**Hand-over after the customer visit: autonomous towing tractor**

The customer runs parts trains through its own assembly halls and repairs its own vehicles. It wants a battery tractor that tows trailers without a driver, but that anyone trained can sit on and drive by hand. We should plan for 150 a year.

**Work**
- Tow 4,000 kg at 2 m/s on the level, and up and down short 3° ramps.
- Stop the full train within 4 m of braking, on ramps too, and hold it there without power.
- Last an eight-hour shift, towing a full train for about a quarter of it and standing for most of the rest.
- Carry a driver of 110 kg.

**Site**
- Smooth indoor concrete with metal swarf on it. People walk in the aisles.
- Without the navigation kit: at most 2.0 m long and 1.1 m wide, turning within a 1.8 m outer radius.
- At most 1,050 kg with the kit, because of a goods lift.

**Must fit**
- Trailer eyes for a 25 mm pin, up to 40 mm thick and 70 mm across, centred 267 or 335 mm above the floor.
- The site's 24 V, 100 A chargers, plugged in without opening the bodywork.
- The navigation partner's kit: a mast on four M10 screws at 80 x 70 mm, and two 270° safety scanners at opposite corners, about 250 mm up, on the partner's brackets with four M8 screws each.
- ISO 3691-4 for driverless trucks.

**Upkeep**
- One person must be able to exchange a flat battery without a crane.
- The fitters have hand tools and a trolley jack. They want to change tyres, brakes and motor themselves.

Our side is a general vehicle builder's shop with machining, sheet and plate work, welding, painting and assembly. Regional suppliers offer forgings, castings, composites, plastics, rubber, extrusions, springs, gears, heat treatment and electronics.

The designer's answer:

## What the train asks of the tyres

I allow 970 kg for the tractor with its kit, so the train with a driver weighs 5,080 kg. With 2 % rolling resistance it needs 5,080 × 9.81 × 0.02 = 1,000 N on the level. A 3° ramp adds 5,080 × 9.81 × sin 3° = 2,610 N, which makes 3,610 N.

Grip decides the layout. I put 63 % of the mass on the rear axle, an estimate to be weighed. The trailers' pull, about 0.3 m above the floor, moves another 0.7 kN there.

| Choice | Taken | Set aside, and why |
|---|---|---|
| Driven wheels | Two at the rear, carrying 6.0 + 0.7 = 6.7 kN | A driven, steered front wheel carries 2.8 kN; at a friction of 0.6 it pulls 1.7 kN |
| Front wheels | One, turning ±70° | Two, with 45° on the inner one, swing the nose through about 2.4 m |
| Motors | One, with a differential | One per wheel doubles the motors, inverters and brakes to maintain |
| Steering | Shaft and gears, with a servo on the same gears | Steering by wire leaves the driver nothing if it fails |
| Battery exit | Sideways, about 160 mm above the floor | Upward, it needs a crane and the seat is in the way |

The wheelbase is 1,280 mm. At 70° the turning centre lies 1,280 / tan 70° = 466 mm off the centre line. The nose's 135 mm corner is centred 1,270 mm ahead and 285 mm out, so it sweeps √(1,270² + 751²) + 135 = 1,610 mm. At 2 m/s that bend means 2² / 0.466 = 8.6 m/s² sideways, against 0.6 × 9.81 = 5.9 m/s² of grip, so the tractor would slide or tip. The safety controller therefore lowers the speed as the front wheel turns, by hand too, and keeps the sideways acceleration under 1.5 m/s²: 2 m/s is allowed up to 25°, and √(1.5 × 0.466) = 0.84 m/s at 70°. With the centre of gravity an estimated 0.5 m up, the tractor would tip at 0.63 × 0.44 / 0.5 × 9.81 = 5.4 m/s²; weighing has to confirm this. Without a driver it slows before it steers. By hand the slowing, at 0.6 m/s², only starts at 25°. A driver who turns on from there to full lock in less than (2 − 0.84) / 0.6 = 1.9 s outruns it; at an even rate that is 1.9 × 70 / 45 = 3.0 s from straight ahead. Two turns of the hand wheel can be quicker, so the controller must slow sooner or the servo hold the wheel back; neither is in the model yet. This is to be tested.

A 130 kg slab behind the axle adds about 147 kg to the driven tyres and takes 17 kg off the front one. Gearcase, rails and deck leave little room round it, so its foot, 700 mm wide, reaches out under the rails, 100 mm above the floor. Standing nose down on a 3° ramp without a driver, the driven tyres keep about 6.0 − 0.6 = 5.4 kN and grip with 3,200 N at a friction of 0.6. Without the foot the slab would weigh 86 kg and the grip would be 2,900 N, too little for the brake that the hold on ramps calls for. More buys grip, but uses up the lift's limit.

## Pulling and stopping

A 4 kW motor gives 19 N·m rated and 45 N·m peak. Two gear stages, 17:75 and 14:70, make 22.06:1. At 92 % efficiency and a 200 mm tyre radius that is 1,925 N rated and 4,550 N peak; 2,100 rpm gives 2 m/s. The ramp takes 1.88 times the rated pull, so it must stay short.

The differential is rated 1,000 N·m against 910 at peak. Each half shaft then carries 455 N·m. Its weakest section, the 27.4 mm relief behind the spline, sees 16 × 455,000 / (π × 27.4³) = 113 MPa before notch effects, so it is 42CrMo4.

Only the rear tyres brake. A spring-applied brake on the motor, set to 28 N·m, holds 28 × 22.06 / 0.2 = 3,090 N, and the inverter is held to the same force so that the tyres don't slide, though it is about all the grip they are estimated to have while the trailers push. Down a 3° ramp this leaves (3,090 + 1,000 − 2,610) / 5,080 = 0.29 m/s². A tilt sensor therefore lowers the allowed speed downhill, from 2 m/s at 0.9° to 1.2 m/s at 3°. Hydraulic drums are the driver's brake.

## Steering by two masters

Turning the standing front wheel takes about 0.8 × 4,000 N × 32 mm = 100 N·m, treating the contact patch as a 96 mm disc and taking friction at its highest. The 400 W servo acts through 225:1 and gives 250 N·m rated. The hand wheel acts through 11:1, or 4.3 turns from lock to lock. A torque sensor below the column lets the servo assist, and stops driverless travel when somebody takes the wheel.

The kingpin runs in two taper roller bearings. A 2 kN side force at the floor bends its 45 mm journal, 366 mm up, with 82 MPa.

## Battery, seat and covers

Eight 3.2 V, 300 Ah cells hold 7.7 kWh. Towing takes 1,000 N × 2 m/s for a quarter of the time, or 0.5 kW on average. With 0.4 kW allowed for losses and electronics, a shift uses 7.2 kWh.

The tray slides out through a door on the left, on two acetal angles. An estimated 107 kg at a friction of 0.2 needs 210 N. A catch stops it 400 mm out, until a trolley hangs in two holes in the battery's floor plate.

The seat stands on the hood's steel frame, not on its shell. Two gas springs leave 75 N to lift.

## What 150 a year allows

| Pieces | Material | Process and what it asks |
|---|---|---|
| Chassis plates, door, hood frame | mild steel S235 | laser-cut flat, drilled and tapped, welded; some threads are cut only after welding |
| Skirt | S235, 8 mm | laser-cut, rolled; one bow and two equal corners |
| Counterweight | S235, 90 mm | flame-cut, drilled |
| Hitch plates, fork, axle tubes and flanges | structural steel S355 | cut or turned, welded; the flanges' faces finished in line afterwards |
| Gearcase halves | cast iron | sand-cast from one pattern; 8 mm walls, 2° draft |
| Drum hubs | ductile iron | sand-cast, turned, broached |
| Drive gears, last steering stage | 16MnCr5 | hobbed, case-hardened |
| Half shafts, other steering gears | 42CrMo4 | turned, hobbed |
| Rim halves | steel DC01, 4 mm | spun |
| Cowl, hood | ABS | vacuum-formed on one-sided tools, routed, painted |
| Column shroud | ABS | injection-moulded, for its ribs and screw wells |
| Steering gear plates | aluminium 6061-T6 | bearing seats bored in one set-up |

Bought in are the motors, differential, brakes, bearings, solid tyres (swarf can't flatten them), cells, controllers, seat, pedals and lamps.

## Cables and the brake hose

The front harness drops through the deck, runs under the floor on the right, clear of the battery's way out, and rises behind the sweep of the hood's frame. The seat's lead loops past the hood hinge. The brake hose has a loop so that the floor can be lifted. The battery's plug sits just inside the door.

## Building it and getting back in

Weld and paint the chassis; bolt in counterweight and hitch; lift the finished axle in from below on eight M12 screws; fit fork, steering gear and column; then cowl, dash and floor; then battery, controllers, hood frame, door, hood and seat; last the rear wheels and the hitch pin.

With the hood open, a hatch in the deck gives access to the motor from above. The gearcase sits 150 mm right of centre, so that the parking brake and then the motor come off between the rails.

## Check against the brief

- **4,000 kg at 2 m/s:** met; 1,000 N needed, 1,925 N rated.
- **3° ramp:** the drive has the force, at about 1.6 m/s uphill because the inverter takes at most 300 A from the pack. The tyres need a friction of about 0.54. Grip and motor heating to be tested.
- **Stop within 4 m:** 3.3 m calculated on the level, 1.2² / (2 × 0.29) = 2.5 m down 3°; to be tested, since the rear tyres need a friction of about 0.6 for it. If the floor gives less, the downhill speed must drop. With 400 N on the pedal the drums give 2,800 N, which makes 3.1 m down 3°.
- **Hold without power:** 3,090 N against 2,610 N, or 18 % more; to be tested. A train that creeps off can crush someone, and with the brake at 25 N·m only 6 % would be left.
- **Eight hours:** 7.7 kWh against an estimated 7.2 with new cells; to be tested. Ageing will use the margin up, so they need charging in breaks. The customer must say whether its breaks allow that; if not, the pack needs larger cells.
- **Driver of 110 kg:** met; with 540 N on each of two bolts, 90 mm from the ribs, the seat's plate sees under 80 MPa, and S235 yields at 235.
- **Size:** met; 1,790 x 990 mm, with 2,000 x 1,100 allowed.
- **Turning:** met; 1,610 mm of 1,800.
- **Mass:** 970 kg with the kit, by estimate, against the lift's 1,050; to be weighed.
- **Trailer eyes:** met; two 48 mm gaps for 40 mm eyes, centred at 267 and 335 mm, with 43 mm from the pin's axis to the plate behind it, where the eye needs 35.
- **Chargers:** met for 24 V and 100 A, through a 160 A socket on the right side, with three hours for a full charge. The socket's pattern must still be matched to the site's plugs, and the chargers' curve to lithium cells.
- **Navigation kit:** met for the mast, with M10 holes at 80 x 70 mm in the footwell's right front corner. Each scanner has four M8 holes, 220 and 285 mm up at the right front and left rear; their spacing must still be agreed with the partner.
- **ISO 3691-4:** to be tested. Stop buttons, encoders, hood and door switches reach the safety controller on two channels. Each safety function's performance level must still be worked out, and so must scanner fields that reach past the 3.3 m stop for people in the aisles.
- **Battery exchange:** 210 N by hand; to be tested with a trolley, which has still to be designed.
- **Own repairs:** partly missed. Rear tyres come off split rims. The drum hubs sit on tapers, so a puller must come with the tractor: a 20 mm steel plate on four M8 x 50 screws for the hub cap's holes, with an M20 screw that presses on the half shaft. The shaft stands 13 mm out of the hub, so the cap's own screws are too short for it. The hub nut is only loosened by a turn until the hub lets go, so that it can't jump off. The front tyre needs a press, so the front wheel must get a split rim too, whose load and room round the bearings have to be worked out. The 32.5 kg motor comes off between the rails, but its way from there onto the trolley jack isn't shown and needs working out.

If the servo fails, the driver needs 100 / 11 = 9 N·m for the tyre and drags the servo's gearbox along. I estimate 25 N·m in all, which is heavy and still to be tested.

The model below doesn't yet have the split front rim, the puller, the battery trolley or the guard against fast steering, which holds up its release.

design.py (build123d, millimetres) builds the pieces and their assembly, and ends with product, the parts list, where each made piece names the folder of its shop programs. Its other words: bodies: what moves as one, the first standing still; joins: how the copies of a body hold; joints: a tree, each at 0 in the pose drawn; stops: copies that meet at the end of a range; loops: pins that close a linkage; couples: gears, screws, belts and cables; rolls: how it runs on the floor; cables: drawn only; order: each copy with the way it comes from, and how far; show: about six seconds of the product at work; along: threaded on before the wire is fixed; carries: the load of its use; yearly: how many are made in a year; spec: the ratings, loads, sizes and flows of such a product; drives: what moves each axis; unit: two parts of one bought reducer or screw. Part 1 of 6:

FILE: design.py
import functools
import math

from build123d import *


UP, DOWN = (Align.CENTER, Align.CENTER, Align.MIN), (Align.CENTER, Align.CENTER, Align.MAX)
X, Y, Z = Vector(1, 0, 0), Vector(0, 1, 0), Vector(0, 0, 1)
BOTH = (-1, 1)  # left, right


def polar(r, angle, centre=(0, 0)):
    return centre[0] + r * math.cos(math.radians(angle)), centre[1] + r * math.sin(math.radians(angle))


def circle_of(d, count, first=0, centre=(0, 0)):
    return [polar(d / 2, first + 360 * k / count, centre) for k in range(count)]


def mirrored(*points):
    """Each point (a, b) and its twin (a, -b)."""
    return [(a, side * b) for a, b in points for side in BOTH]


def cone(first, last, end):
    """A tapered step of a turned piece, from one diameter to another."""
    return (first, end), (last, end)


def tip_d(gear):
    return gear[0] * (gear[1] + 2 + 2 * gear[2])


def centres(a, b):
    return a[0] * (a[1] + b[1]) / 2


# ================================================================ sizes
# x runs to the tail, y to the driver's right; the origin lies on the floor under the rear axle.
# Turned pieces are listed as: start, (diameter, end) outside, (diameter, end) inside, chamfer.
PITCH = {3: 0.5, 4: 0.7, 5: 0.8, 6: 1, 8: 1.25, 10: 1.5, 12: 1.75, 16: 2}
CLEAR = {3: 3.4, 4: 4.5, 5: 5.5, 6: 6.6, 8: 9, 10: 11, 12: 13.5, 16: 17.5}
SHOULDER_SCREWS = {8: (11, 13, 5.5), 10: (13, 16, 7)}  # ISO 7379: thread length, head, height of the head
BACKLASH = 0.15
B6004, B6204, B6205, B6305 = (20, 42, 12), (20, 47, 14), (25, 52, 15), (25, 62, 17)  # ball bearings: bore, outside, width
SEAT_PLAY, LEAD_IN, WAVE = 0.02, 0.6, 1.5  # outer rings slide in H7 seats, and a wave washer of this fitted height takes up each shaft's end float
# taper roller bearings: bore, outside, width in all, of the cone and of the cup, roller, rollers, raceway angle, roller angle, apex, apex to roller
T30207 = (35, 72, 18.25, 17, 15, 8.7, 17, 13.86, 11.93, -117.4, 129.4)
T30208 = (40, 80, 19.75, 18, 16, 9.4, 17, 13.86, 11.99, -131, 144.35)
T30209 = (45, 85, 20.75, 19, 16, 9.4, 19, 14.93, 13.06, -129.4, 143.8)

# ---- outline
WIDTH, NOSE, TAIL, HITCH_END = 990, -1460, 275, 330
DECK, BELLY, CHIN, TAIL_FOOT = 440, 125, 170, 195  # top of the chassis; its lower edge at door, nose and tail
SIDE = 470  # half the width of the chassis
BOW_R, CORNER_R, TAPER = 900, 135, 5.5  # plan of the nose, and the angle at which its sides close in
SEAM = -760  # where the skirt ends and the door begins
KINGPIN = -1280
REAR_R, REAR_W, FRONT_R, FRONT_W = 200, 110, 155, 96  # tyres 4.00-8 and 3.50-5
TRACK = WIDTH - REAR_W
ARCH_R, ARCH_Z = 252, 172
TOP_EDGE, DOOR_EDGE = 3, 2
EDGE_BREAK = 0.5  # ground on the other cut edges of the large plates that a hand can meet, before welding and painting; small plates are tumbled

# ---- chassis
SKIN, PLATE, HEAVY, SLAB, FLOOR_T, DOOR_T, HINGE_T, LUG_T = 8, 10, 20, 25, 6, 6, 12, 15
INSIDE = SIDE - SKIN
RAIL_Y, RAIL_TIP, RAIL_FOOT, RAIL_KEEL = 270, -1380, 290, 100
BAY_FRONT, BAY_REAR, BAY_FLOOR, SILL_TOP = -765, -285, 150, 150
FOOTWELL, FLOOR_MARGIN = -1180, 45
FLOOR_SCREWS = mirrored((-1160, RAIL_Y + HEAVY / 2), (-790, RAIL_Y + HEAVY / 2))
TAIL_PLATE_X, WEIGHT_T, WEIGHT_FOOT = 215, 90, (350, 188)  # the foot: half its width, and its top, just under the rails
WEIGHT_BOLTS = [(y, z) for y in (-200, 200) for z in (240, 380)]
HARNESS_Y, HARNESS_Z, PIPE_Y, HOSE_Z, GROMMET_D, GROMMET_BORE = 330, 300, 410, 350, 50, 42  # cables and brake hose run along the right side, clear of the battery's way out
DECK_HOLE, RAIL_HOLE, TAIL_HOLES = (-1245, HARNESS_Y), (-850, HOSE_Z), mirrored((170, 345))
HARNESS_SLOT, BATTERY_SLOT, CABLE_SLOT = (-530, HARNESS_Y), (-385, 385), (150, 56)
RISER_X, RISER_CLIP_Z, BAY_CLIP_Y = HARNESS_SLOT[0] - 45, 512, 150  # a clip on a post keeps the harness behind the sweep of the hood rib's foot
CLIP_X, CLIP_Y, CLIP_REACH = (-425, -190, 90), 320, {5: 11.5, 16: 16.5, 42: 33}  # P-clips along the rear deck; from bundle to screw, by size
CLIP_BAND = 2.3  # with its liner
EARTH_SCREW = (-1125, 222)  # low on the skirt's left side; it takes an antistatic strap where the floor calls for one
# Mounts of the navigation kit: the mast stands in the footwell's right front corner, clear of hood and seat as they swing
MAST, MAST_PAD, KIT_THREAD = (-1115, 360), (-1050, 296), 16  # the pad: its rear and inner edges
MAST_HOLES, MAST_SOCKETS = [(MAST[0] + x, MAST[1] + y) for x, y in mirrored((-40, 35), (40, 35))], [(MAST[0] + x, MAST[1]) for x in (-15, 15)]  # M10; the leads rise inside the mast
# Four M8 and a socket for a 270 degree safety scanner on the right front and the left rear corner. The kit's brackets stand their optics at (-1470, 500) and (340, -500),
# outside the outline both ways, so that each looks along one end and one side
FRONT_SCANNER, FRONT_SOCKET = [(turn, z) for turn in (100, 125) for z in (220, 285)], (-1270, 255)  # angles round the corner
REAR_SCANNER, REAR_SOCKET = [(y, z) for y in (-440, -370) for z in (220, 285)], (-315, 295)
CHARGE_SOCKET, CHARGE_WINDOW, CHARGE_SCREWS = (-620, 250), (62, 46, 6), [(-42, 0), (42, 0)]  # in the right side
DOOR_FRONT, DOOR_END, DOOR_FOOT, DOOR_PIVOT, DOOR_HINGES = -755, -30, 153, (-733, -454), (200, 380)
LOCK, LOCK_SIZE, LOCK_BARREL = (-335, 354), (84, 100), 10
HITCH_X, HITCH_JAWS, HITCH_T = 298, (223, 291, 359), 15
HITCH_BOLTS = [(y, z) for y in (-68, 68) for z in (240, 360)]
HITCH_PIN, HITCH_LATCH = (-185, [(25, 0), (40, 10), (18, 34), (36, 50)], [], 2), 16  # a plunger lies over its collar, this far above the top jaw
TAIL_LAMPS, TAIL_STOPS = [(-385, 360), (385, 360)], [(-312, 400), (312, 400)]  # a stop button at each rear corner
INCH_BUTTONS = [(180, 400), (228, 400)]  # ahead and astern, on the right side, so that the user stands clear of the trailer

# ---- cowl and hood
WALL, HOOD_WALL = 3.5, 4
COVER_FOOT = DECK + 2
COWL_END, COWL_TOP, COWL_SHOULDER, COWL_DRAFT = -1185, 896, 826, 0.02
BAND_IN, COWL_IN = 14, 22  # how far the lower band and the upper face stand inside the skirt
COWL_LEAN = [(430, 0), (560, 1), (690, 8), (800, 25), (920, 62)]  # height, set-back of the nose
BAND_LINE = [(-1470, 550), (-1300, 574), (-1135, 664)]  # side view of the crease
LAMP_Z, PANEL_DEEP, PANEL_END = 695, 9, (-1376, 262, 22)  # the end wall: x, y, angle
PANEL_LINE = [(-1460, 608), (-1360, 636), (-1360, 738), (-1460, 810)]  # side view of the sunk panel: sill and brow
HEADLAMP, INDICATOR = (-1398, 140, 8, 100, 32), (-1367, 274, 18, 94, 40)  # x and y of the seat, splay, diameter, flare of the pocket
LAMP_HOLE = 20.5
COLUMN_NOTCH = (-1314, 98, 40)  # front, half width, corner radius
STOP_BUTTON, STOP_HOLE = (-1310, 150), 22.5
COWL_BRACKET, DASH_BRACKET, BRACKET_T = (38, 90, 66), (40, 50, 90), 2  # foot, leg, length
COWL_BRACKET_X, COWL_BRACKET_Y, COWL_SCREWS, DASH_BRACKET_Y, DASH_BRACKET_Z, DASH_CORE = -1238, 24, (-18, 18), 26, 730, 4.6
DASH_X, DASH_T = -1200, 3
DISPLAY, KEY_SWITCH, GREASE_PORT, GREASE_PORT_D = (190, 770), (200, 690), (-63, 505), 25  # the steering gears are greased through the port
HOOD_SIDE, HOOD_DRAFT, HOOD_BEVEL = 458, 1.5, 26  # drawn into a hollow tool, from which it shrinks away; only its outside is exact
HOOD_LINE = [(-810, 380), (-800, 716, 50), (-762, 783, 50), (-400, 806, 1400), (20, 704, 1500), (264, 594, 50), (270, 380)]  # side view: x, z, radius
WELL_Z, WELL_HALF, WELL_END, WELL_SLOPE = 722, 248, -215, 45
CREASE = [(-830, 596), (-400, 600), (-100, 622), (290, 659)]  # lower edge of the scallop in each side
SCALLOP_DEEP, SCALLOP_RUN = 8, 26
GRIP, GRIP_SIZE, GRIP_HOLE = (-645, 678), (122, 68), (104, 50, 7)
HOOD_PIVOT, HOOD_OPEN, RIB_Y, RIB_T, HOOD_LEG = (292, 452), 70, 270, 8, -760
# The hood's weight turns it with 282, 150 and 0 N m at 0, 40 and 70 degrees, and the two gas springs with 213, 156 and 96: 75 N lift it and 100 N start it down.
# They reach the damped end of their stroke as the hood comes to its stop.
STRUT_FOOT, STRUT_HEAD, STRUT_Y, STRUT_L, STRUT_STROKE = (0, 465), (240, 562), 288.5, 385, 150
STRUT_COLLAR, STRUT_GROOVE = (17, 5), (6, 16, 0.75)  # 875 N on the eye press the collar's seat with 20 MPa, and bend the pin with 96; the groove: diameter, start, width
BUFFER_D, BUFFER_H = 40, 15  # 900 N/mm each: the driver sinks the hood 0.6, of the 2 under its shell and the 5 over its latch pin
LUG_Y, HOOD_BUFFERS = RIB_Y - LUG_T - 1, mirrored((HOOD_LEG + 64, RIB_Y + RIB_T / 2))
LATCH, LATCH_TRAVEL, LATCH_THREAD, LATCH_GAP = (HOOD_LEG + 20, 395), 10, 33, 2  # inside the battery bay, so that one key shuts door and hood
CATCH_D, CATCH_HOLE, CATCH_OUT, CATCH_BEVEL, CATCH_FLANGE, CATCH_SCREWS = 14, 14.5, 10.5, 40, (58, 24, 5), [(-20, 0), (20, 0)]  # a sprung bolt, which the hood's tongue pushes back by its bevel
TONGUE_END, TONGUE_WINDOW = LATCH[1] - 20, (18, 20)
# Two proximity switches hang under the deck: one sees the tip of the right rib's tongue, which is down only when the bolt can drop in, and one the shut door
SWITCH_Z, SWITCH_GAP, SWITCH_NOSE, SWITCH_L, DOOR_SWITCH_X, DOOR_LEAD = TONGUE_END + 4, 2, 8, 60, -232, -365
TAIL_BAR_Z, TAIL_SCREWS = 520, (-180, 180)
SEAT_BOLTS, SEAT_HOLE, SEAT_LEAD, SEAT_LEAD_D, SEAT_CLIP_X = mirrored((-740, 180), (-400, 180)), 18, (-520, 0), 16.5, -410
SEAT_SPACER, SEAT_WASHER = (8.4, 14, 10), (14, 44, 9)  # the seat is bolted steel on steel; foam washers hold the shell up to it, with a wall from 2 to 7.5
FRAME_TOP = WELL_Z - SEAT_SPACER[2]

# ---- wheels
RIM_T, RIM_BORE, WHEEL_STUDS, CAP_SCREWS = 4, 92.5, circle_of(122, 8, 22.5), circle_of(68, 4, 45)
RIM_BOLTS = circle_of(160, 4)  # they hold the two halves shut in the tyre, on and off the hub
RIM_LINE = [(0, 0), (101, 0, 14), (102, 38, 8), (114, 42, 8), (119, 51)]  # tyre side of one rim half
TREAD_BLOCKS, TREAD_DEEP, TYRE_GRIP = 36, 8, 2.2
FRONT_HUB_D, FORK_GAP, LEG_T, CROWN_Z = 127, 116, 15, 322
FORK_SHIM, FORK_HOLE, AXLE_FLATS = 2, 25.25, 32  # the shims are chosen to fill what the welded fork leaves beside the spacers
KEEPER_T, KEEPER_SCREWS = 4, circle_of(100, 4, 45)
FRONT_HUB = (-46, [(72, KEEPER_T - 46), (FRONT_HUB_D + 0.08, 42), (142, 46)], [(51.98, -31), (44, 31), (51.98, 46)], 1)
TYRE_BAND = (-42, [(FRONT_HUB_D + 8, 42)], [(FRONT_HUB_D, 42)], 0)  # as it sits on the hub; it is sold 0.2 smaller
FORK_HALF = FORK_GAP / 2 + LEG_T
FRONT_AXLE = (-FORK_HALF - 10, [(38, -FORK_HALF), (24.98, FORK_HALF - 1), (16.4, FORK_HALF + 3), (20, FORK_HALF + 30)], [], 1)
INNER_SPACER, OUTER_SPACER = (-31, [(32, 31)], [(25.2, 31)], 0.5), (0, [(32, 10)], [(25.2, 10)], 0.5)

# ---- rear axle; z runs along the axle from the gearcase's joint, x toward the motor
CASE_Y, CASE_ANGLE = 150, 140  # so far right that the parking brake, and then the motor, come off between the rails
INPUT_PINION, FIRST_WHEEL, LAY_PINION, RING_GEAR = (2, 17, 0), (2, 75, 0), (2.5, 14, 0.3), (2.5, 70, -0.3)  # spur teeth
LAY_X = centres(LAY_PINION, RING_GEAR)
MOTOR_X = LAY_X + centres(INPUT_PINION, FIRST_WHEEL)
CASE_ROOMS = [(0, 96), (LAY_X, 84), (MOTOR_X, 42)]  # centre and radius of the room round each shaft
CASE_WALL, CASE_IN, CASE_OUT, CASE_LIP, CASE_DRAFT = 7, 60, 86, 18, 2
CASE_BOSSES = [(0, 63), (LAY_X, 42), (MOTOR_X, 50)]
CASE_BEARINGS, CASE_RELIEF = [(LAY_X, B6305), (MOTOR_X, B6205)], (8, 1.5)  # the relief behind a bearing: so much narrower and deeper than its seat
CASE_SCREWS = [polar(111, 180), (MOTOR_X + 61, 0), *mirrored(polar(111, 128), polar(111, 82), polar(99, 72, (LAY_X, 0)), polar(64, 64, (MOTOR_X, 0)))]
CASE_DOWELS, DOWEL_D = [polar(111, 154), (58, -105)], 8  # pressed into the left half; the first locates the right half, and the second only clocks it
DOWEL_SLOT = 10  # the second lies in a slot of this length, which points at the first
CASE_PLUGS, PLUG_Z = [polar(81, 122)], 74  # the filler, which sets the oil's level, and across from it the drain
BREATHER = polar(66, CASE_ANGLE - 90, (LAY_X, 0))  # straight over the layshaft, 110 above the oil and in the half that has no wheel there
FLANGE_PCD, ADAPTER_SCREWS = 102, circle_of(76, 4, 45)
TUBE_SCREWS, FLANGE_BOLTS = circle_of(FLANGE_PCD, 6), circle_of(FLANGE_PCD, 6, 30)  # clearance and tapped holes in turn
MOTOR_HOLES = mirrored(*[polar(82.5, turn) for turn in (30, 90, 150)])  # six M10 on the motor's 165 circle
MOTOR_BOLTS = MOTOR_HOLES[:4]  # the gearcase covers the other two
RING_SCREWS = circle_of(124, 6)
KEY_10, KEY_8, KEY_6 = (10, 8, 22, 5), (8, 7, 36, 4), (6, 6, 20, 3.5)  # DIN 6885 A
INPUT_SHAFT = (-136, [(22, -92), (25.01, -CASE_IN), (28.5, -58), (tip_d(INPUT_PINION), -32), (28.5, CASE_IN), (25.01, 75)], [], 0.5)
LAYSHAFT = (-CASE_IN - B6305[2], [(25.01, -CASE_IN), (28.04, -13), (34, -5), (29.5, 13), (tip_d(LAY_PINION), 51), (29.5, CASE_IN), (25.01, CASE_IN + B6305[2])], [], 0.5)
FIRST_BLANK = (0.2 - CASE_IN, [(42, -57), (tip_d(FIRST_WHEEL), -33), (44, -13)], [(28, -13)], 0.5)
RING_BLANK = (16, [(tip_d(RING_GEAR), 48)], [(100, 48)], 0.5)
ADAPTER_T = 16
ADAPTER = (-CASE_OUT - ADAPTER_T - 3, [(109.97, -CASE_OUT - ADAPTER_T), (190, -CASE_OUT), (B6205[1] - 0.03, -75)], [(36, -CASE_OUT - 2), (40, -CASE_OUT + 6), (46, -75)], 0.5)
MOTOR_D, MOTOR_L, BRAKE_L = 190, 232, 55
BRAKE_SCREWS, BRAKE_ACCESS_D = circle_of(132, 3, 60), 20  # key and screws pass through holes in the rail
FLANGE_T, TUBE_D, TUBE_BORE, AXLE_END, HOUSING_END, DRUM_BACK = 12, 60, 46, 360, 418, 424
SHIM = 0.5  # chosen to preload the differential's bearings
AXLE_FLANGE = (CASE_IN + T30208[2] + SHIM - CASE_OUT, [(79.9, 0), (124, FLANGE_T)], [(66, -3), (55, FLANGE_T - 4), (TUBE_D + 0.4, FLANGE_T)], 0.5)
HUB_SEATS = (385, 390)
HUB_HOUSING = (AXLE_END, [(124, 374), (85, HOUSING_END)], [(80, 366.5), (71.96, HUB_SEATS[0]), (62, HUB_SEATS[1]), (71.96, HOUSING_END)], 0.5)
HUB_SPACER = (HUB_SEATS[0] + T30207[3] - T30207[2], [(44, HUB_SEATS[1] + T30207[2] - T30207[3])], [(35.2, HUB_SEATS[1] + T30207[2] - T30207[3])], 0.5)
HUB_FACE, HUB_END, HUB_WASHER_Z, SHAFT_END = TRACK / 2 - RIM_T, 464, 457, 477
CONE_BACKS = (HUB_SEATS[0] - T30207[2], HUB_SEATS[1] + T30207[2])  # a nut of their own clamps the two cones and their spacer to the shaft's shoulder
# The hub sits on a 1:10 taper. Its nut, at 220 N m, draws it on with 50 kN: that presses the seat with 86 MPa, of which 540 N m of cornering take off 66,
# and carries 670 N m by friction against the drive's 455, with a key besides. The washer bears with 66 MPa, and the cornering bends the journal with 128.
TAPER_D, TAPER_FROM, TAPER_TO, HUB_TAPER, HUB_KEY = 40, 421, 454, 0.1, (38, 439)  # the key: the diameter that its depth is taken from, and its middle
HUB_WASHER, BEARING_NUT, SHOULDER_R = (25, 50, 6), (35, 44, 52, 11), 1
HUB_BORE = [round(TAPER_D - HUB_TAPER * (z - TAPER_FROM), 2) for z in (DRUM_BACK, TAPER_TO + 1)]
DRUM_HUB = (384, [(176, 430), (144, HUB_FACE), (92, HUB_END)], [(160, DRUM_BACK), *cone(*HUB_BORE, TAPER_TO + 1), (HUB_BORE[1], HUB_WASHER_Z), (52, HUB_END)], 1)
HUB_CAP = (HUB_END, [(90, HUB_END + 5), (48, SHAFT_END + 4)], [(43, SHAFT_END + 1), (0, SHAFT_END + 4)], 2)
INNER_SPLINE, SPLINE_PLAY = (1, 30, 0), 0.1
RELIEF_R, RELIEF_L, INNER_SPLINE_L = 3, 11, 28  # the hob runs out in a shallow relief with round ends, which 455 N m twist with 145 MPa
INPUT_KEY, LAY_KEY = -122, -36
SHAFT_IN = (CASE_Y + 1, CASE_Y + 19)  # where the two half shafts end in the differential
# Each pad is bolted face to face to its seat, both bare: four M12 at 35 kN hold 21 kN by friction, against 2.3 at the peak pull
PAD_Z, PAD_T, PAD_SIZE = 268, 12, (160, 70)
PAD_BOLTS, PIPE_CLIP_X = mirrored((-63, 20), (63, 20)), 83

# ---- steering gear; x runs to the driver's left from the kingpin, y to the tail
STEER_RANGE, STOP_ANGLE = 70, 73
KINGPIN_GEAR, STEER_PINION, STEER_WHEEL, COLUMN_PINION, SERVO_PINION = (3, 42, -0.3), (3, 14, 0.3), (2, 66, 0), (2, 18, 0), (2, 22, 0)
STEER_LAY = centres(KINGPIN_GEAR, STEER_PINION)
SERVO_X = STEER_LAY + centres(STEER_WHEEL, SERVO_PINION)
GEAR_FLOOR, GEAR_ROOF = DECK + HEAVY, 560
KINGPIN_SPLINE = (1, 36, 0)
KINGPIN_STEPS = (CROWN_Z, [(50, 342), (60, 366), (45.03, 388), (43, 430), (40.02, 448), (37.6, 451), (40, 463), (37.96, 479), (33, 491), (tip_d(KINGPIN_SPLINE), 514), (36, 515.85), (tip_d(KINGPIN_SPLINE), 520)], [(0, 498), (16, 520)], 0.5)
KINGPIN_SEATS, STEER_BEARINGS = (366 + T30209[2], 432), (GEAR_FLOOR - B6204[2], GEAR_ROOF)
GEAR_BORE, NIPPLE_Z, RING_SCREW_Z = B6004[1] - 0.01, 396, 475  # K7
KINGPIN_HOUSING = (354, [(104, 405), (150, DECK - HEAVY), (99.95, 458)], [(84.96, KINGPIN_SEATS[0]), (72, KINGPIN_SEATS[1]), (79.96, 458)], 1)
KINGPIN_BLANK = (479, [(52, 484), (tip_d(KINGPIN_GEAR), 514)], [(34, 514)], 0.5)
STEER_LAYSHAFT = (STEER_BEARINGS[0], [(20.01, GEAR_FLOOR), (26, 481), (tip_d(STEER_PINION), 517), (32, 521), (25.04, GEAR_ROOF), (20.01, GEAR_ROOF + B6204[2])], [], 0.5)
STEER_BLANK = (521, [(40, 532), (tip_d(STEER_WHEEL), 552), (40, 559)], [(25, 559)], 0.5)
# Only its ball bearing locates the pinion shaft: its shoulder stands 2.5 clear of the pilot bush, and the torque sensor's shaft slides 4 either way on its key
PINION_SHAFT = (503, [(11.95, 524.5), (26, 529), (tip_d(COLUMN_PINION), 555), (26, GEAR_ROOF), (20.01, GEAR_ROOF + B6004[2] + 2), (19.96, 630)], [], 0.5)
TORQUE_SHAFT, TORQUE_KEY, TORQUE_SCREWS = (594, [(36, 676), (20, 714)], [(20, 634), (0, 714)], 0.5), 612, [(0, -42), (0, 42)]
SERVO_BLANK = (529, [(tip_d(SERVO_PINION), 555)], [(20.03, 555)], 0.5)
GEAR_POST = (GEAR_FLOOR - 6, [(17.97, GEAR_FLOOR), (26, GEAR_ROOF), (17.97, GEAR_ROOF + 6)], [(11, GEAR_ROOF + 6)], 0.5)
GEAR_PLATE = (-100, 240, DASH_X - KINGPIN)  # from, to, half width
GEAR_POSTS, HOUSING_BOLTS = mirrored((-80, 58), (220, 58)), circle_of(128, 6, 30)
SERVO_SCREWS, FOOT_SCREWS, READER_SCREWS = circle_of(70, 4, 45, (SERVO_X, 0)), mirrored((-56, 30), (56, 30)), mirrored((-58, 12))
DASH_SCREWS, GUARD_T = (-40, 170), 2
GUARD_SIZE, GUARD_HOLE = (GEAR_PLATE[1] - GEAR_PLATE[0] + 2 * GUARD_T + 2, 2 * GEAR_PLATE[2] + GUARD_T - 1, 136), (-10, GEAR_PLATE[2] + GUARD_T, 20)
STEER_KEY = 540

# ---- column; z runs up it from the universal joint, x to its rear
LEAN, UJ_Z, UJ_L, UJ_PIN, TILT, WHEEL_KEY, WHEEL_NUT = 30, 736, 54, 36, (-3, 7), 424, 441
HAND_WHEEL_AT, HAND_WHEEL_D, HAND_RIM_D, BOSS_FLANGE = 477, 338, 28, (420, 424)
COLUMN_TOP, COLUMN_D, CLAMP, LEVER_DROOP = 395, 52, (38, 205), 20
COLUMN_TUBE = (UJ_L, [(COLUMN_D, COLUMN_TOP)], [(GEAR_BORE, UJ_L + B6004[2]), (36, COLUMN_TOP - B6004[2]), (GEAR_BORE, COLUMN_TOP)], 0.5)
COLUMN_SHAFT = (22, [(20.01, UJ_L + B6004[2]), (25, COLUMN_TOP - B6004[2]), (20.01, 440), (13.6, 442.5), (16, 463)], [], 0.5)
ARM_T, CHEEK_T, CLAMP_SLOT, LEVER_TURN = 10, 8, (10.7, 1.43), 90  # the slot: its width, and the angle that half the bolt's neck takes
CHEEK_Y = COLUMN_D / 2 + ARM_T + 0.1
SHROUD = [(105, -98, 60, 93), (400, -58, 72, 76)]  # station, front, rear, half width
SHROUD_WALL, SHROUD_RIBS, SHROUD_BOSS_Y, STALK_Z = 3, (260, 325), 42, 360
SHROUD_SLIT, SHROUD_DRAFT, RIB_DRAFT = 0.6, 0.018, 0.009  # the screws draw the slit shut; drafts as slopes
CLAMP_SPACER, CLAMP_SLEEVE = (-26, [(18, 26)], [(10.5, 26)], 0.5), (0, [(20, 56)], [(10.5, 56)], 0.5)
# The treadles lie so flat that the ankle goes from 90 to 108 degrees, and a shoe's width apart; a 300 mm shoe clears the dash
ACCELERATOR, BRAKE_PEDAL, PEDAL_REST, PEDAL_TRAVEL, TREADLE_L, TREADLE_RIB = (-900, 215), (-900, 20), 10, 15, 240, 4
# 400 N at 200 from the heel pin give 6.1 MPa, and 2800 N at the floor; the full train pushes with 1610 N down 3 degrees
MASTER_X, MASTER_OUTLET, RESERVOIR_Y, BRAKE_PORTS = -46, 108, -66, [(72, -12), (72, 12)]

# ---- seat
SEAT_FRONT, SEAT_HALF, CUSHION_Z, BOLSTER_Z, BACK_X, BACK_TOP = -785, 218, 802, 819, -288, 1138
BACK_LINE = [(-196, 802, 40), (196, 802, 40), (214, 900, 300), (160, BACK_TOP, 56), (-160, BACK_TOP, 56), (-214, 900, 300)]  # end view: y, z, radius
BACK_PADS = [(802, 874), (884, 958), (968, 1042)]
BOLSTER_ROWS = [(816, 160, 16, 40), (830, 162, 34, 68), (872, 163, 45, 92), (940, 157, 44, 88), (1030, 144, 36, 70), (1095, 133, 28, 54), (1124, 122, 16, 34)]  # z, y, half width, depth

# ---- battery and controllers
TRAY_X, TRAY_HALF, TRAY_H, TRAY_T, LID_T, LID_GAP, BUSBAR_T, UNIT_FOOT = -498, 300, 244, 6, 3, 3.7, 3, 6
CELL, CELL_POLES, CELL_GAP, POLE_H = (174, 72, 204), 123, 22, 4  # 300 Ah prismatic cell
LINER_T, SEPARATOR_T, STACK_T, STACK_SIZE, TIE_RODS, VENT, GASKET = 3, 1, 15, (370, 190), [(0, 65), (0, 150)], (0, 226), (12, 6)
CELL_FLOOR, CELL_PITCH, STACK_START = TRAY_T + LINER_T, CELL[1] + SEPARATOR_T, TRAY_T + STACK_T + LINER_T - TRAY_HALF
CELL_ROWS, STACK_END = [STACK_START + CELL[1] / 2 + CELL_PITCH * k for k in range(4)], STACK_START + 4 * CELL_PITCH - SEPARATOR_T
# A spring on each tie rod presses each row with 3.1 kN, and with 6.9 when it has swollen by 6; that bends the clamps with 105 MPa
STACK_SPRING, SPRING_FREE, SPRING_Y = (20, 40, 46), 51, STACK_END + LINER_T + STACK_T
SPRING_SEAT, TIE_ROD_L = (-30, [(19.5, 0), (40, 6)], [(8.5, 6)], 0.5), 410
LIFTING_HOLE, LIFTING_D, EAR = (TRAY_HALF + 22, TRAY_H - 30), 25, (46, 60)  # in ears of the side walls, outside the closed box
TRAY_W = 2 * CELL[0] + CELL_GAP + 2 * TRAY_T + 19
LID_PLAY, LID_HOLE, LID_HOLE_Z, LID_SPACER = 2, 10.5, 20, (6.4, 10, 5)  # the screws clamp their spacers to the tray; the lid hangs on these, centred between their washers
LID_SIZE = (TRAY_W + 2 * (LID_T + LID_PLAY), 34, 2 * TRAY_HALF)
LID_SCREW_Z = TRAY_H + LID_GAP + LID_T - LID_HOLE_Z
TRAY_BOLTS, LID_SCREWS, TRAY_GLANDS = [(x, TRAY_HALF + 24) for x in (-166, 166)], (-220, 220), [(x, 190) for x in (-38, 0, 38)]  # the tray's y points to the door
SLIDE_SIZE, SLIDE_T, SLIDE_X, SLIDE_SCREWS, SLIDE_SINK = (60, 900, 30), 8, TRAY_W / 2 + 9.5, [(34, y) for y in (-410, 0, 410)], 1  # the tray slides out on two angles, with 210 N
TRAY_Z, TRAY_SPACER = BAY_FLOOR + SLIDE_T, (10.5, 20, SLIDE_T)
# A catch stops the tray by its lug when it is this far out, with its weight still 120 inside the slides' end; it is pulled once the change trolley hangs in the two docking holes
TRAY_CATCH, TRAY_OUT, TRAY_LUG, DOCKING_HOLES, DOCKING_D = (-375, 335), 400, (40, 30, 8), [(TRAY_X + x, -435) for x in (-100, 100)], 20
PANEL_X, PANEL_SIZE, PANEL_T = -520, (440, 480), 8
PANEL_SCREWS = mirrored((-205, 228), (205, 228))
# bought electric units: place, size, screw, terminals
PANEL_UNITS = {"Inverter": ((125, -110), (155, 212, 75), 6, 9), "Contactor": ((150, 70), (90, 110, 95), 5, 3), "Main fuse": ((150, 175), (130, 50, 45), 5, 5),
               "Steering fuse": ((78, 70), (30, 90, 35), 4, 2), "Converter": ((15, 150), (75, 130, 38), 4, 2), "Steering drive": ((-135, -165), (150, 95, 45), 4, 6), "Safety controller": ((0, -30), (90, 180, 62), 4, 21),
               "Navigation computer": ((-125, 120), (130, 170, 55), 4, 3), "Key relay": ((-5, -178), (50, 90, 40), 4, 3), "Tilt sensor": ((-41, 110), (30, 70, 35), 4, 1)}
PACK_UNITS = {"Battery manager": ((0, 178), (260, 140, 76), 4, 7), "Pack fuse": ((110, 78), (120, 36, 50), 4, 2)}
UNITS = {**PANEL_UNITS, **PACK_UNITS, "Junction box": ((-1305, 200), (70, 180, 40), 4, 7)}
BOARD, BOARD_SIZE, BOARD_T, BOARD_Z = (-130, -42), (130, 90), 1.6, 9
BOARD_HOLES = mirrored((-60, 40), (60, 40))
BOARD_PLUGS = {"supply": (-44, 32), "front": (-10, 32), "horn": (24, 32), "brake switch": (44, 32), "bus": (-46, -32), "left tail": (11, -32), "right tail": (36, -32)}
BOARD_LEADS = {**dict.fromkeys(BOARD_PLUGS, 5), "supply": 6, "front": 12}
BOX_SIZE, BOX_WALL, BOX_SCREWS, BOX_LUGS = (160, 120, 40), 3, mirrored((-73, 53), (73, 53)), [(0, -67), (0, 67)]  # the board's sealed case
HORN = (-1040, -40)
BATTERY_PLUG, PLUG_HALF, PLUG_SCREWS = (-290, 250), (92, 70, 33), mirrored((45, 17.5))  # on the front bulkhead, just inside the door


# ================================================================ features that recur
class Outline(BaseSketchObject):
    """A polygon through corners (x, y) or (x, y, radius); inset moves every side inward."""

    def __init__(self, *corners, inset=0, mode=Mode.ADD):
        points = [Vector(*c[:2]) for c in corners]
        way = math.copysign(1, sum(a.cross(b).Z for a, b in zip(points, points[1:] + points[:1])))
        edges, ends = [], []
        for k, corner in enumerate(corners):
            u, v = (points[k] - points[k - 1]).normalized(), (points[(k + 1) % len(points)] - points[k]).normalized()
            turn = math.atan2(u.cross(v).Z, u.dot(v))
            left = Vector(-u.Y - v.Y, u.X + v.X).normalized()
            p = points[k] + left * (way * inset / math.cos(turn / 2))
            r = corner[2] - way * math.copysign(1, turn) * inset if len(corner) > 2 and corner[2] else 0
            ends.append((p - u * (r * math.tan(abs(turn) / 2)), p + v * (r * math.tan(abs(turn) / 2))))
            if r:
                edges.append(Edge.make_three_point_arc(ends[-1][0], p + left * math.copysign(r / math.cos(turn / 2) - r, turn), ends[-1][1]))
        edges += [Edge.make_line(a[1], b[0]) for a, b in zip(ends, ends[1:] + ends[:1]) if (a[1] - b[0]).length > 1e-4]
        face = Face(Wire.combine(edges, 1e-4)[0])
        super().__init__(face if face.normal_at().Z > 0 else -face, mode=mode)


def creases(part, where):
    """The sharp edges of a solid whose middles pass the test."""
    sides = {}
    for face in part.faces():
        for edge in face.edges():
            sides.setdefault(edge, []).append(face)
    return [e for e, f in sides.items() if len(f) == 2 and where(p := e.position_at(0.5)) and f[0].normal_at(p).get_angle(f[1].normal_at(p)) > 3]


def cut_edges(plate, where=lambda p: True, window=60):
    """The edges on both faces of a flat plate whose middles pass the test: those of its outline, and of windows at least so wide."""
    under, *_, upper = plate.faces().filter_by(Axis.Z).sort_by(Axis.Z)
    wide = lambda wire: min(tuple(wire.bounding_box().size)[:2]) >= window
    return [edge for face in (under, upper) for wire in (face.outer_wire(), *filter(wide, face.inner_wires())) for edge in wire.edges() if where(edge.position_at(0.5))]


def section_of(steps):
    """Half section (r, z) of a turned piece: start, (diameter, end) outside and inside, chamfer."""
    start, outside, inside, edge = steps
    line = []
    for chain, way in ((outside, 1), (inside or [(0, outside[-1][1])], -1)):
        side = []
        for (d, z), z0 in zip(chain, [start, *(z for _, z in chain)]):
            side = side[:-1] + [(d / 2, z)] if z == z0 else side + [(d / 2, z0), (d / 2, z)]  # a step without length ends a cone
        line += [p for p, after in zip(side, side[1:] + [None]) if p != after][::way]
    points = []
    for a, b, c in zip(line[-1:] + line, line, line[1:] + line[:1]):
        u, v = Vector(b) - Vector(a), Vector(c) - Vector(b)
        cut = round(min(edge, 0.5 * u.length, 0.5 * v.length), 2)
        convex = b[0] > 0 and u.cross(v).Z > 0 and u.get_angle(v) > 70 and cut >= 0.3
        points += [tuple(Vector(b) - u.normalized() * cut)[:2], tuple(Vector(b) + v.normalized() * cut)[:2]] if convex else [b]
    return [(round(r, 4), round(z, 4)) for r, z in points]


def span(steps, k):
    """Where step k of a turned piece begins and ends."""
    return [steps[0], *(z for _, z in steps[1])][k:k + 2]


def spun(*points):
    """The solid that a half section (r, z) sweeps about z."""
    with BuildPart(mode=Mode.PRIVATE) as body:
        with BuildSketch(Plane.XZ):
            Outline(*points)
        revolve(axis=Axis.Z)
    return body.part


class Turned(BasePartObject):
    """A stepped round body with its edges chamfered."""

    def __init__(self, steps, mode=Mode.ADD):
        super().__init__(spun(*section_of(steps)), mode=mode)


class Tapped(BasePartObject):
    """A blind tapped hole: the thread, and the drilled core three pitches deeper."""

    def __init__(self, d, depth):
        core, floor = (d - PITCH[d]) / 2, -depth - 3 * PITCH[d]
        super().__init__(spun((0, 0), (d / 2, 0), (d / 2, -depth), (core, -depth), (core, floor), (0, floor - 0.6 * core)), mode=Mode.SUBTRACT)


class Seat(BasePartObject):
    """A bore from z = 0 down to its floor, with a lead-in at its mouth."""

    def __init__(self, d, depth):
        super().__init__(spun((0, 0), (d / 2 + LEAD_IN, 0), (d / 2, -LEAD_IN), (d / 2, -depth), (0, -depth)), mode=Mode.SUBTRACT)


class Slab(BasePartObject):
    """A block between two corners, with the edges along one axis, or all of them, rounded."""

    def __init__(self, low, high, radius=0, along=None, mode=Mode.ADD):
        low, high = [min(p) for p in zip(low, high)], [max(p) for p in zip(low, high)]
        block = Solid.make_box(*(b - a for a, b in zip(low, high)), Plane(tuple(low)))
        if radius:
            block = block.fillet(radius, block.edges().filter_by(along) if along else block.edges())
        super().__init__(block, mode=mode)


class Rod(BasePartObject):
    """A cylinder from one point to another."""

    def __init__(self, start, end, d, mode=Mode.ADD):
        run = Vector(end) - Vector(start)
        super().__init__(Solid.make_cylinder(d / 2, run.length, Plane(start, z_dir=run)), mode=mode)


class Teeth(BaseSketchObject):
    """The outline of an involute gear (module, teeth, shift), with a tooth on +x."""

    def __init__(self, module, teeth, shift=0, pressure=20, backlash=BACKLASH, mode=Mode.ADD):
        alpha, pitch = math.radians(pressure), module * teeth / 2
        base, tip, root = pitch * math.cos(alpha), pitch + module * (1 + shift), pitch - module * (1.25 - shift)
        involute = lambda a: math.tan(a) - a
        thick = (module * (math.pi / 2 + 2 * shift * math.tan(alpha)) - backlash) / (2 * pitch) + involute(alpha)
        half = lambda r: math.degrees(thick - involute(math.acos(min(base / r, 1))))
        foot = max(base, root)
        radii = [foot + (tip - foot) * f for f in (0, 0.15, 0.4, 0.7, 1)]
        edges = []
        for k in range(teeth):
            turn = 360 * k / teeth
            for way in (-1, 1):
                flank = [polar(r, turn + way * half(r)) for r in radii]
                edges += [Edge.make_three_point_arc(*flank[::2])] if teeth > 24 else [Edge.make_three_point_arc(*flank[:3]), Edge.make_three_point_arc(*flank[2:])]
                if foot > root:
                    edges.append(Edge.make_line(polar(root, turn + way * half(foot)), flank[0]))
            edges.append(Edge.make_three_point_arc(polar(tip, turn - half(tip)), polar(tip, turn), polar(tip, turn + half(tip))))
            edges.append(Edge.make_line(polar(root, turn + half(foot)), polar(root, turn + 360 / teeth - half(foot))))
        face = Face(Wire.combine(edges, 1e-4)[0])
        super().__init__(face if face.normal_at().Z > 0 else -face, mode=mode)


def toothed(gear, start, end, **form):
    """The toothed length of a gear or spline."""
    with BuildPart(mode=Mode.PRIVATE) as teeth:
        with BuildSketch(Plane.XY.offset(start)):
            Teeth(*gear, **form)
        extrude(amount=end - start)
    return teeth.part


def gaps(gear, start, end, **form):
    """What the hob takes away between start and end."""
    with BuildPart(mode=Mode.PRIVATE) as room:
        Rod((0, 0, start), (0, 0, end), tip_d(gear) + 2)
        add(toothed(gear, start, end, **form), mode=Mode.SUBTRACT)
    return room.part


def key_seat(key, d, middle):
    """The pocket for a parallel key (width, height, length, depth in the shaft) on +x of a shaft."""
    with BuildPart(mode=Mode.PRIVATE) as seat:
        with BuildSketch(Plane((d / 2 - key[3], 0, middle), x_dir=(0, 0, 1), z_dir=(1, 0, 0))):
            SlotOverall(key[2], key[0])
        extrude(amount=key[1])
    return seat.part


def key_way(key, d, start, end):
    """The broached way for that key in a hub."""
    return Solid.make_box(keyway_top(key, d), key[0], end - start, Plane((0, -key[0] / 2, start)))


def keyway_top(key, d):
    return d / 2 + key[1] - key[3] + 0.3


def meshing(driver, angle, driven):
    """How far a gear on the +x side of its mate is turned, so that their teeth interlock."""
    return 180 + 180 / driven[1] - angle * driver[1] / driven[1]


def facing(point, way):
    """A place whose z points along way."""
    return Plane(point, z_dir=way).location


def flank(y):
    """A plate drawn in side view (x, z); its thickness runs from y toward -y."""
    return Plane.XZ.offset(-y).location


def across(x):
    """A plate drawn in end view (y, z); its thickness runs from x toward +x."""
    return Plane.YZ.offset(x).location


# ================================================================ cowl and hood
def side_y(x, inset=0):
    """Half the width of the tapered front at x."""
    return SIDE + (x - SEAM) * math.tan(math.radians(TAPER)) - inset / math.cos(math.radians(TAPER))


def corner_angle(back=0):
    """Where the bow runs into the corner, seen from the bow's centre."""
    gap = side_y(NOSE + back + BOW_R, CORNER_R) * math.cos(math.radians(TAPER))
    return math.degrees(math.asin(gap / (BOW_R - CORNER_R))) - TAPER


def nose_plan(inset, end, back=0, z=0):
    """Plan of the nose as far as x = end: bow, two corners and two tapered sides."""
    a, centre = corner_angle(back), (NOSE + back + BOW_R, 0)
    hub = polar(BOW_R - CORNER_R, 180 - a, centre)
    p, q, r = polar(BOW_R - inset, 180 - a, centre), polar(CORNER_R - inset, 90 + TAPER, hub), (end, side_y(end, inset))
    flip = lambda v: (v[0], -v[1])
    with BuildSketch(Plane.XY.offset(z), mode=Mode.PRIVATE) as plan:
        with BuildLine():
            ThreePointArc(flip(p), (NOSE + back + inset, 0), p)
            RadiusArc(p, q, CORNER_R - inset)
            Polyline(q, r, flip(r), flip(q))
            RadiusArc(flip(q), flip(p), CORNER_R - inset)
        make_face()
    return plan.sketch


def cowl_face(inset, end):
    with BuildPart(mode=Mode.PRIVATE) as face:
        loft([nose_plan(inset, end, back, z) for z, back in COWL_LEAN])
    return face.part


def lamp_place(lamp, side):
    """A lamp's seat: z points out of the cowl."""
    x, y, splay = lamp[:3]
    return Plane((x, side * y, LAMP_Z), x_dir=(0, 0, 1), z_dir=(*polar(1, 180 - side * splay), 0))


@functools.cache
def cowl_body(t):
    """All that lies t or more inside the cowl's outer face."""
    end = COWL_END + 40
    with BuildPart() as body:
        add(cowl_face(COWL_IN + t, end))
        with BuildSketch(Plane.YZ.offset(NOSE)):  # crowned top
            with BuildLine():
                ThreePointArc((-SIDE, COWL_SHOULDER - t), (0, COWL_TOP - t), (SIDE, COWL_SHOULDER - t))
                Polyline((SIDE, COWL_SHOULDER - t), (SIDE, 0), (-SIDE, 0), (-SIDE, COWL_SHOULDER - t))
            make_face()
        extrude(amount=400, dir=(1, 0, COWL_DRAFT), mode=Mode.INTERSECT)
        fillet([e for e in body.edges() if e.bounding_box().min.Z > 800 and e.center().X < end - 1], 14 - t)
        with BuildPart(mode=Mode.PRIVATE) as band:
            extrude(nose_plan(BAND_IN + t, end, z=COWL_LEAN[0][0]), amount=300, dir=(0, 0, 1))
            with BuildSketch(Plane.XZ):
                with BuildLine():
                    crease = ThreePointArc(*[(x, z - t * slope) for (x, z), slope in zip(BAND_LINE, (1, 1.05, 1.2))])
                    Polyline(crease @ 1, ((crease @ 1).X, 0), ((crease @ 0).X, 0), crease @ 0)
                make_face()
            extrude(amount=SIDE, both=True, mode=Mode.INTERSECT)
            fillet([e for e in band.edges() if e.bounding_box().min.Z > 500 and e.center().X < end - 20 and e.bounding_box().min.Y < SIDE and e.length > 20 and e.bounding_box().size.X > 1], 16 - t)
        add(band.part)
        with BuildPart(mode=Mode.PRIVATE) as panel:  # sunk lamp panel under its brow
            with BuildSketch(Plane.XZ):
                Outline(*PANEL_LINE, inset=-t)
            extrude(amount=SIDE, both=True)
            for side in BOTH:  # its ends run out in the indicators' pockets
                split(bisect_by=Plane((PANEL_END[0], side * PANEL_END[1], 0), z_dir=(*polar(1, side * PANEL_END[2]), 0)).offset(t), keep=Keep.BOTTOM)
            add(cowl_face(COWL_IN + PANEL_DEEP + t, end), mode=Mode.SUBTRACT)
            fillet([e for e in panel.edges().filter_by(GeomType.LINE, reverse=True) if e.length > 400], 2.5 + t)
        add(panel.part, mode=Mode.SUBTRACT)
        steps = [e for e in creases(body.part, lambda p: PANEL_LINE[0][1] < p.Z < 800 and p.X < -1300) if e.length > 400]
        fillet(steps, 7.5 - t)
        for lamp in (HEADLAMP, INDICATOR):
            for side in (-1, 1):
                with BuildPart(mode=Mode.PRIVATE) as pocket:
                    flare = math.tan(math.radians(lamp[4]))
                    with Locations(lamp_place(lamp, side).offset(-t).location):
                        r = lamp[3] / 2 + 2 + t * (math.hypot(1, flare) - flare)
                        Cone(r, r + 70 * flare, 70, align=UP)
                add(pocket.part, mode=Mode.SUBTRACT)
                if lamp is HEADLAMP:
                    fillet([e for e in body.edges(Select.LAST) if e.length > 2 * math.pi * (r + 2)], 7 - t)
    return body.part


def column_notch():
    front, half, corner = COLUMN_NOTCH
    with BuildSketch(Plane.XY.offset(COWL_SHOULDER), mode=Mode.PRIVATE) as notch:
        Outline((front, -half, corner), (COWL_END + 20, -half), (COWL_END + 20, half), (front, half, corner))
    return notch.sketch


def make_cowl():
    with BuildPart() as cowl:
        add(cowl_body(0))
        add(cowl_body(WALL), mode=Mode.SUBTRACT)
        split(bisect_by=Plane.XY.offset(COVER_FOOT))
        split(bisect_by=Plane.YZ.offset(COWL_END), keep=Keep.BOTTOM)
        extrude(column_notch(), amount=COWL_TOP, mode=Mode.SUBTRACT)
        with Locations(*[lamp_place(lamp, side) for lamp in (HEADLAMP, INDICATOR) for side in BOTH]):
            Hole(LAMP_HOLE / 2, 2 * WALL)
        with Locations(stop_place()):
            Hole(STOP_HOLE / 2, 2 * WALL)
    return cowl.part


def stop_place():
    """On the cowl's crowned top, which rises a little toward the driver."""
    (x, y), rise = STOP_BUTTON, COWL_TOP - COWL_SHOULDER
    radius = (SIDE**2 + rise**2) / (2 * rise)
    up = math.sqrt(radius**2 - y**2)
    return Plane((x, y, COWL_TOP - radius + up + COWL_DRAFT * (x - NOSE)), z_dir=(-COWL_DRAFT * up, y, up))

def hood_half(t, deep, bevel):
    """The left half as far out as a flank that lies deep inside the widest, with its edge bevelled and blended."""
    with BuildPart(mode=Mode.PRIVATE) as half:
        with BuildSketch(Plane.XZ):
            Outline(*HOOD_LINE, inset=t)
        extrude(amount=HOOD_SIDE + 10)
        split(bisect_by=hood_flank(t + deep), keep=Keep.BOTTOM)
        chamfer(creases(half.part, lambda p: p.Y < -300 and p.Z > COVER_FOOT - 20), bevel - t * (2 - math.sqrt(2)))
        fillet(creases(half.part, lambda p: p.Y < -300 and p.Z > COVER_FOOT - 20), 20 - t)
    return half.part


@functools.cache
def hood_body(t):
    """All that lies t or more inside the hood's outer face."""
    with BuildPart() as body:
        add(hood_half(t, SCALLOP_DEEP, HOOD_BEVEL - SCALLOP_DEEP))
        with BuildPart(mode=Mode.PRIVATE) as swell:  # the flank stands out below the crease
            for share in (-0.5, 1.6):
                with BuildSketch(hood_flank(t + share * SCALLOP_DEEP)):
                    run = share * SCALLOP_RUN - t * math.tan(math.atan2(SCALLOP_DEEP, SCALLOP_RUN) / 2)
                    with BuildLine():
                        line = Spline(*[(x, z - COVER_FOOT + run) for x, z in CREASE])
                        Polyline(line @ 1, (CREASE[-1][0], -100), (CREASE[0][0], -100), line @ 0)
                    make_face()
            loft()
            add(hood_half(t, 0, HOOD_BEVEL + 0.4), mode=Mode.INTERSECT)
        add(swell.part)
        with BuildPart(mode=Mode.PRIVATE) as well:
            with BuildSketch(Plane.XY.offset(WELL_Z - t)):
                grow = t * math.tan(math.radians(45 - WELL_SLOPE / 2))
                with Locations((WELL_END + grow, 0)):
                    RectangleRounded(900, 2 * (WELL_HALF + grow), 40 + grow, align=(Align.MAX, Align.CENTER))
            extrude(amount=110, taper=-WELL_SLOPE)
            fillet(well.edges().group_by(Axis.Z)[0], 14 + t)
        add(well.part, mode=Mode.SUBTRACT)
        fillet(creases(body.part, lambda p: -360 < p.Y < -1 and p.Z > WELL_Z - 30), 12 - t)
        mirror(about=Plane.XZ)
    return body.part


def hinge_notch(side):
    with BuildSketch(Plane.YZ.offset(TAIL), mode=Mode.PRIVATE) as notch:
        with Locations((side * (RIB_Y + RIB_T / 2), HOOD_PIVOT[1])):
            RectangleRounded(RIB_T + 12, 56, 5)
    return notch.sketch


def grip_window():
    with BuildSketch(Plane(grip_place().origin, x_dir=X, z_dir=-Y), mode=Mode.PRIVATE) as window:
        RectangleRounded(*GRIP_HOLE)
    return window.sketch


def make_hood():
    with BuildPart() as hood:
        add(hood_body(0))
        add(hood_body(HOOD_WALL), mode=Mode.SUBTRACT)
        split(bisect_by=Plane.XY.offset(COVER_FOOT))
        extrude(grip_window(), amount=2 * HOOD_WALL, both=True, mode=Mode.SUBTRACT)
        for side in BOTH:  # the ribs pass out to the hinges
            extrude(hinge_notch(side), amount=30, dir=-X, mode=Mode.SUBTRACT)
        for d, places in ((SEAT_HOLE, [(x, y, WELL_Z) for x, y in SEAT_BOLTS]), (SEAT_LEAD_D, [(*SEAT_LEAD, WELL_Z)]), (CLEAR[6], [tail_wall(TAIL_BAR_Z, 0).location * Pos(y, 0) for y in TAIL_SCREWS])):
            with Locations(*places):
                Hole(d / 2, 2 * HOOD_WALL)
    return hood.part


def hood_flank(inset):
    return Plane((0, -HOOD_SIDE, COVER_FOOT), x_dir=X, z_dir=(0, *polar(1, 180 - HOOD_DRAFT))).offset(-inset)


def grip_place():
    flat = hood_flank(SCALLOP_DEEP)
    return flat.shift_origin(flat.from_local_coords((GRIP[0], GRIP[1] - COVER_FOOT)))


# ================================================================ chassis
def make_front_skirt():
    with BuildPart() as skirt:
        extrude(nose_plan(0, SEAM + 20, z=BELLY), amount=DECK - BELLY, dir=Z)
        chamfer(skirt.faces().sort_by(Axis.Z)[-1].edges(), TOP_EDGE)
        extrude(nose_plan(SKIN, SEAM + 20, z=BELLY), amount=DECK - BELLY, dir=Z, mode=Mode.SUBTRACT)
        Slab((SEAM + 10, -SIDE - 20, 0), (SEAM + 40, SIDE + 20, DECK), mode=Mode.SUBTRACT)
        for side in BOTH:  # the ends are square, and the lower edge rises to the nose
            with BuildSketch(Plane((SEAM, side * SIDE, 0), x_dir=(*polar(1, side * TAPER), 0), z_dir=(*polar(1, side * TAPER - 90), 0))):
                Outline((-skirt_run(), 0), (40, 0), (40, DECK), (0, DECK), (0, BELLY), (-skirt_run(), CHIN))
            extrude(amount=2 * SKIN, both=True, mode=Mode.SUBTRACT)
        extrude(skirt_chin(), amount=CHIN, dir=Z, mode=Mode.SUBTRACT)
        chamfer([edge for edge in creases(skirt.part, lambda p: p.Z < CHIN + 1 or abs(p.Y) > SIDE - 0.1) if edge.length > 2 * SKIN], EDGE_BREAK)  # the foot, and the outside of both ends
        with Locations(earth_place()):
            Hole(CLEAR[10] / 2, 2 * SKIN)
        with Locations(*[facing((*on_corner(turn), z), (*polar(1, turn), 0)) for turn, z in FRONT_SCANNER]):
            Seat(8, 2 * SKIN)
        with Locations(skirt_place(*FRONT_SOCKET, 1)):
            Hole(KIT_THREAD / 2, 2 * SKIN)
    return skirt.part


def on_corner(turn, inset=0):
    """The point of the skirt's right corner that faces this way."""
    return polar(CORNER_R - inset, turn, polar(BOW_R - CORNER_R, 180 - corner_angle(), (NOSE + BOW_R, 0)))


def corner_end(inset=0):
    """Where the corner runs into the flat side."""
    return on_corner(90 + TAPER, inset)


def skirt_run():
    return math.dist(corner_end(), (SEAM, SIDE))


def skirt_chin():
    with BuildSketch(mode=Mode.PRIVATE) as chin:
        (x0, y0), (x1, y1) = corner_end(-20), corner_end(20)
        Outline((NOSE - 20, -y0), (x0, -y0), (x1, -y1), (x1, y1), (x0, y0), (NOSE - 20, y0))
    return chin.sketch


def skirt_place(x, z, side):
    return facing((x, side * side_y(x), z), (*polar(1, side * (90 + TAPER)), 0))


def earth_place():
    return skirt_place(*EARTH_SCREW, -1)


def steer_point(p):
    """A point of the steering gear's plan in the tractor's plan."""
    return KINGPIN + p[1], -p[0]


def cowl_bracket_place(side):
    """On the deck, against the inside of the cowl: y points inboard."""
    return Pos(COWL_BRACKET_X, side * side_y(COWL_BRACKET_X, BAND_IN + WALL), DECK) * Rot(0, 0, side * TAPER + 90 + side * 90)


def cowl_screws():
    return [cowl_bracket_place(side) * Pos(x, COWL_BRACKET_Y, BRACKET_T) for side in BOTH for x in COWL_SCREWS]


def floor_corners(inset):
    """The deck keeps the right front corner, for the mast."""
    front, rear, pad_x, pad_y = FOOTWELL + inset, BAY_FRONT - PLATE - inset, MAST_PAD[0] + inset, MAST_PAD[1] - inset
    half = lambda x: side_y(x, FLOOR_MARGIN + inset)
    return [(front, -half(front), 10), (rear, -half(rear)), (rear, half(rear)), (pad_x, half(pad_x), 10), (pad_x, pad_y, 10 + inset), (front, pad_y, 10)]
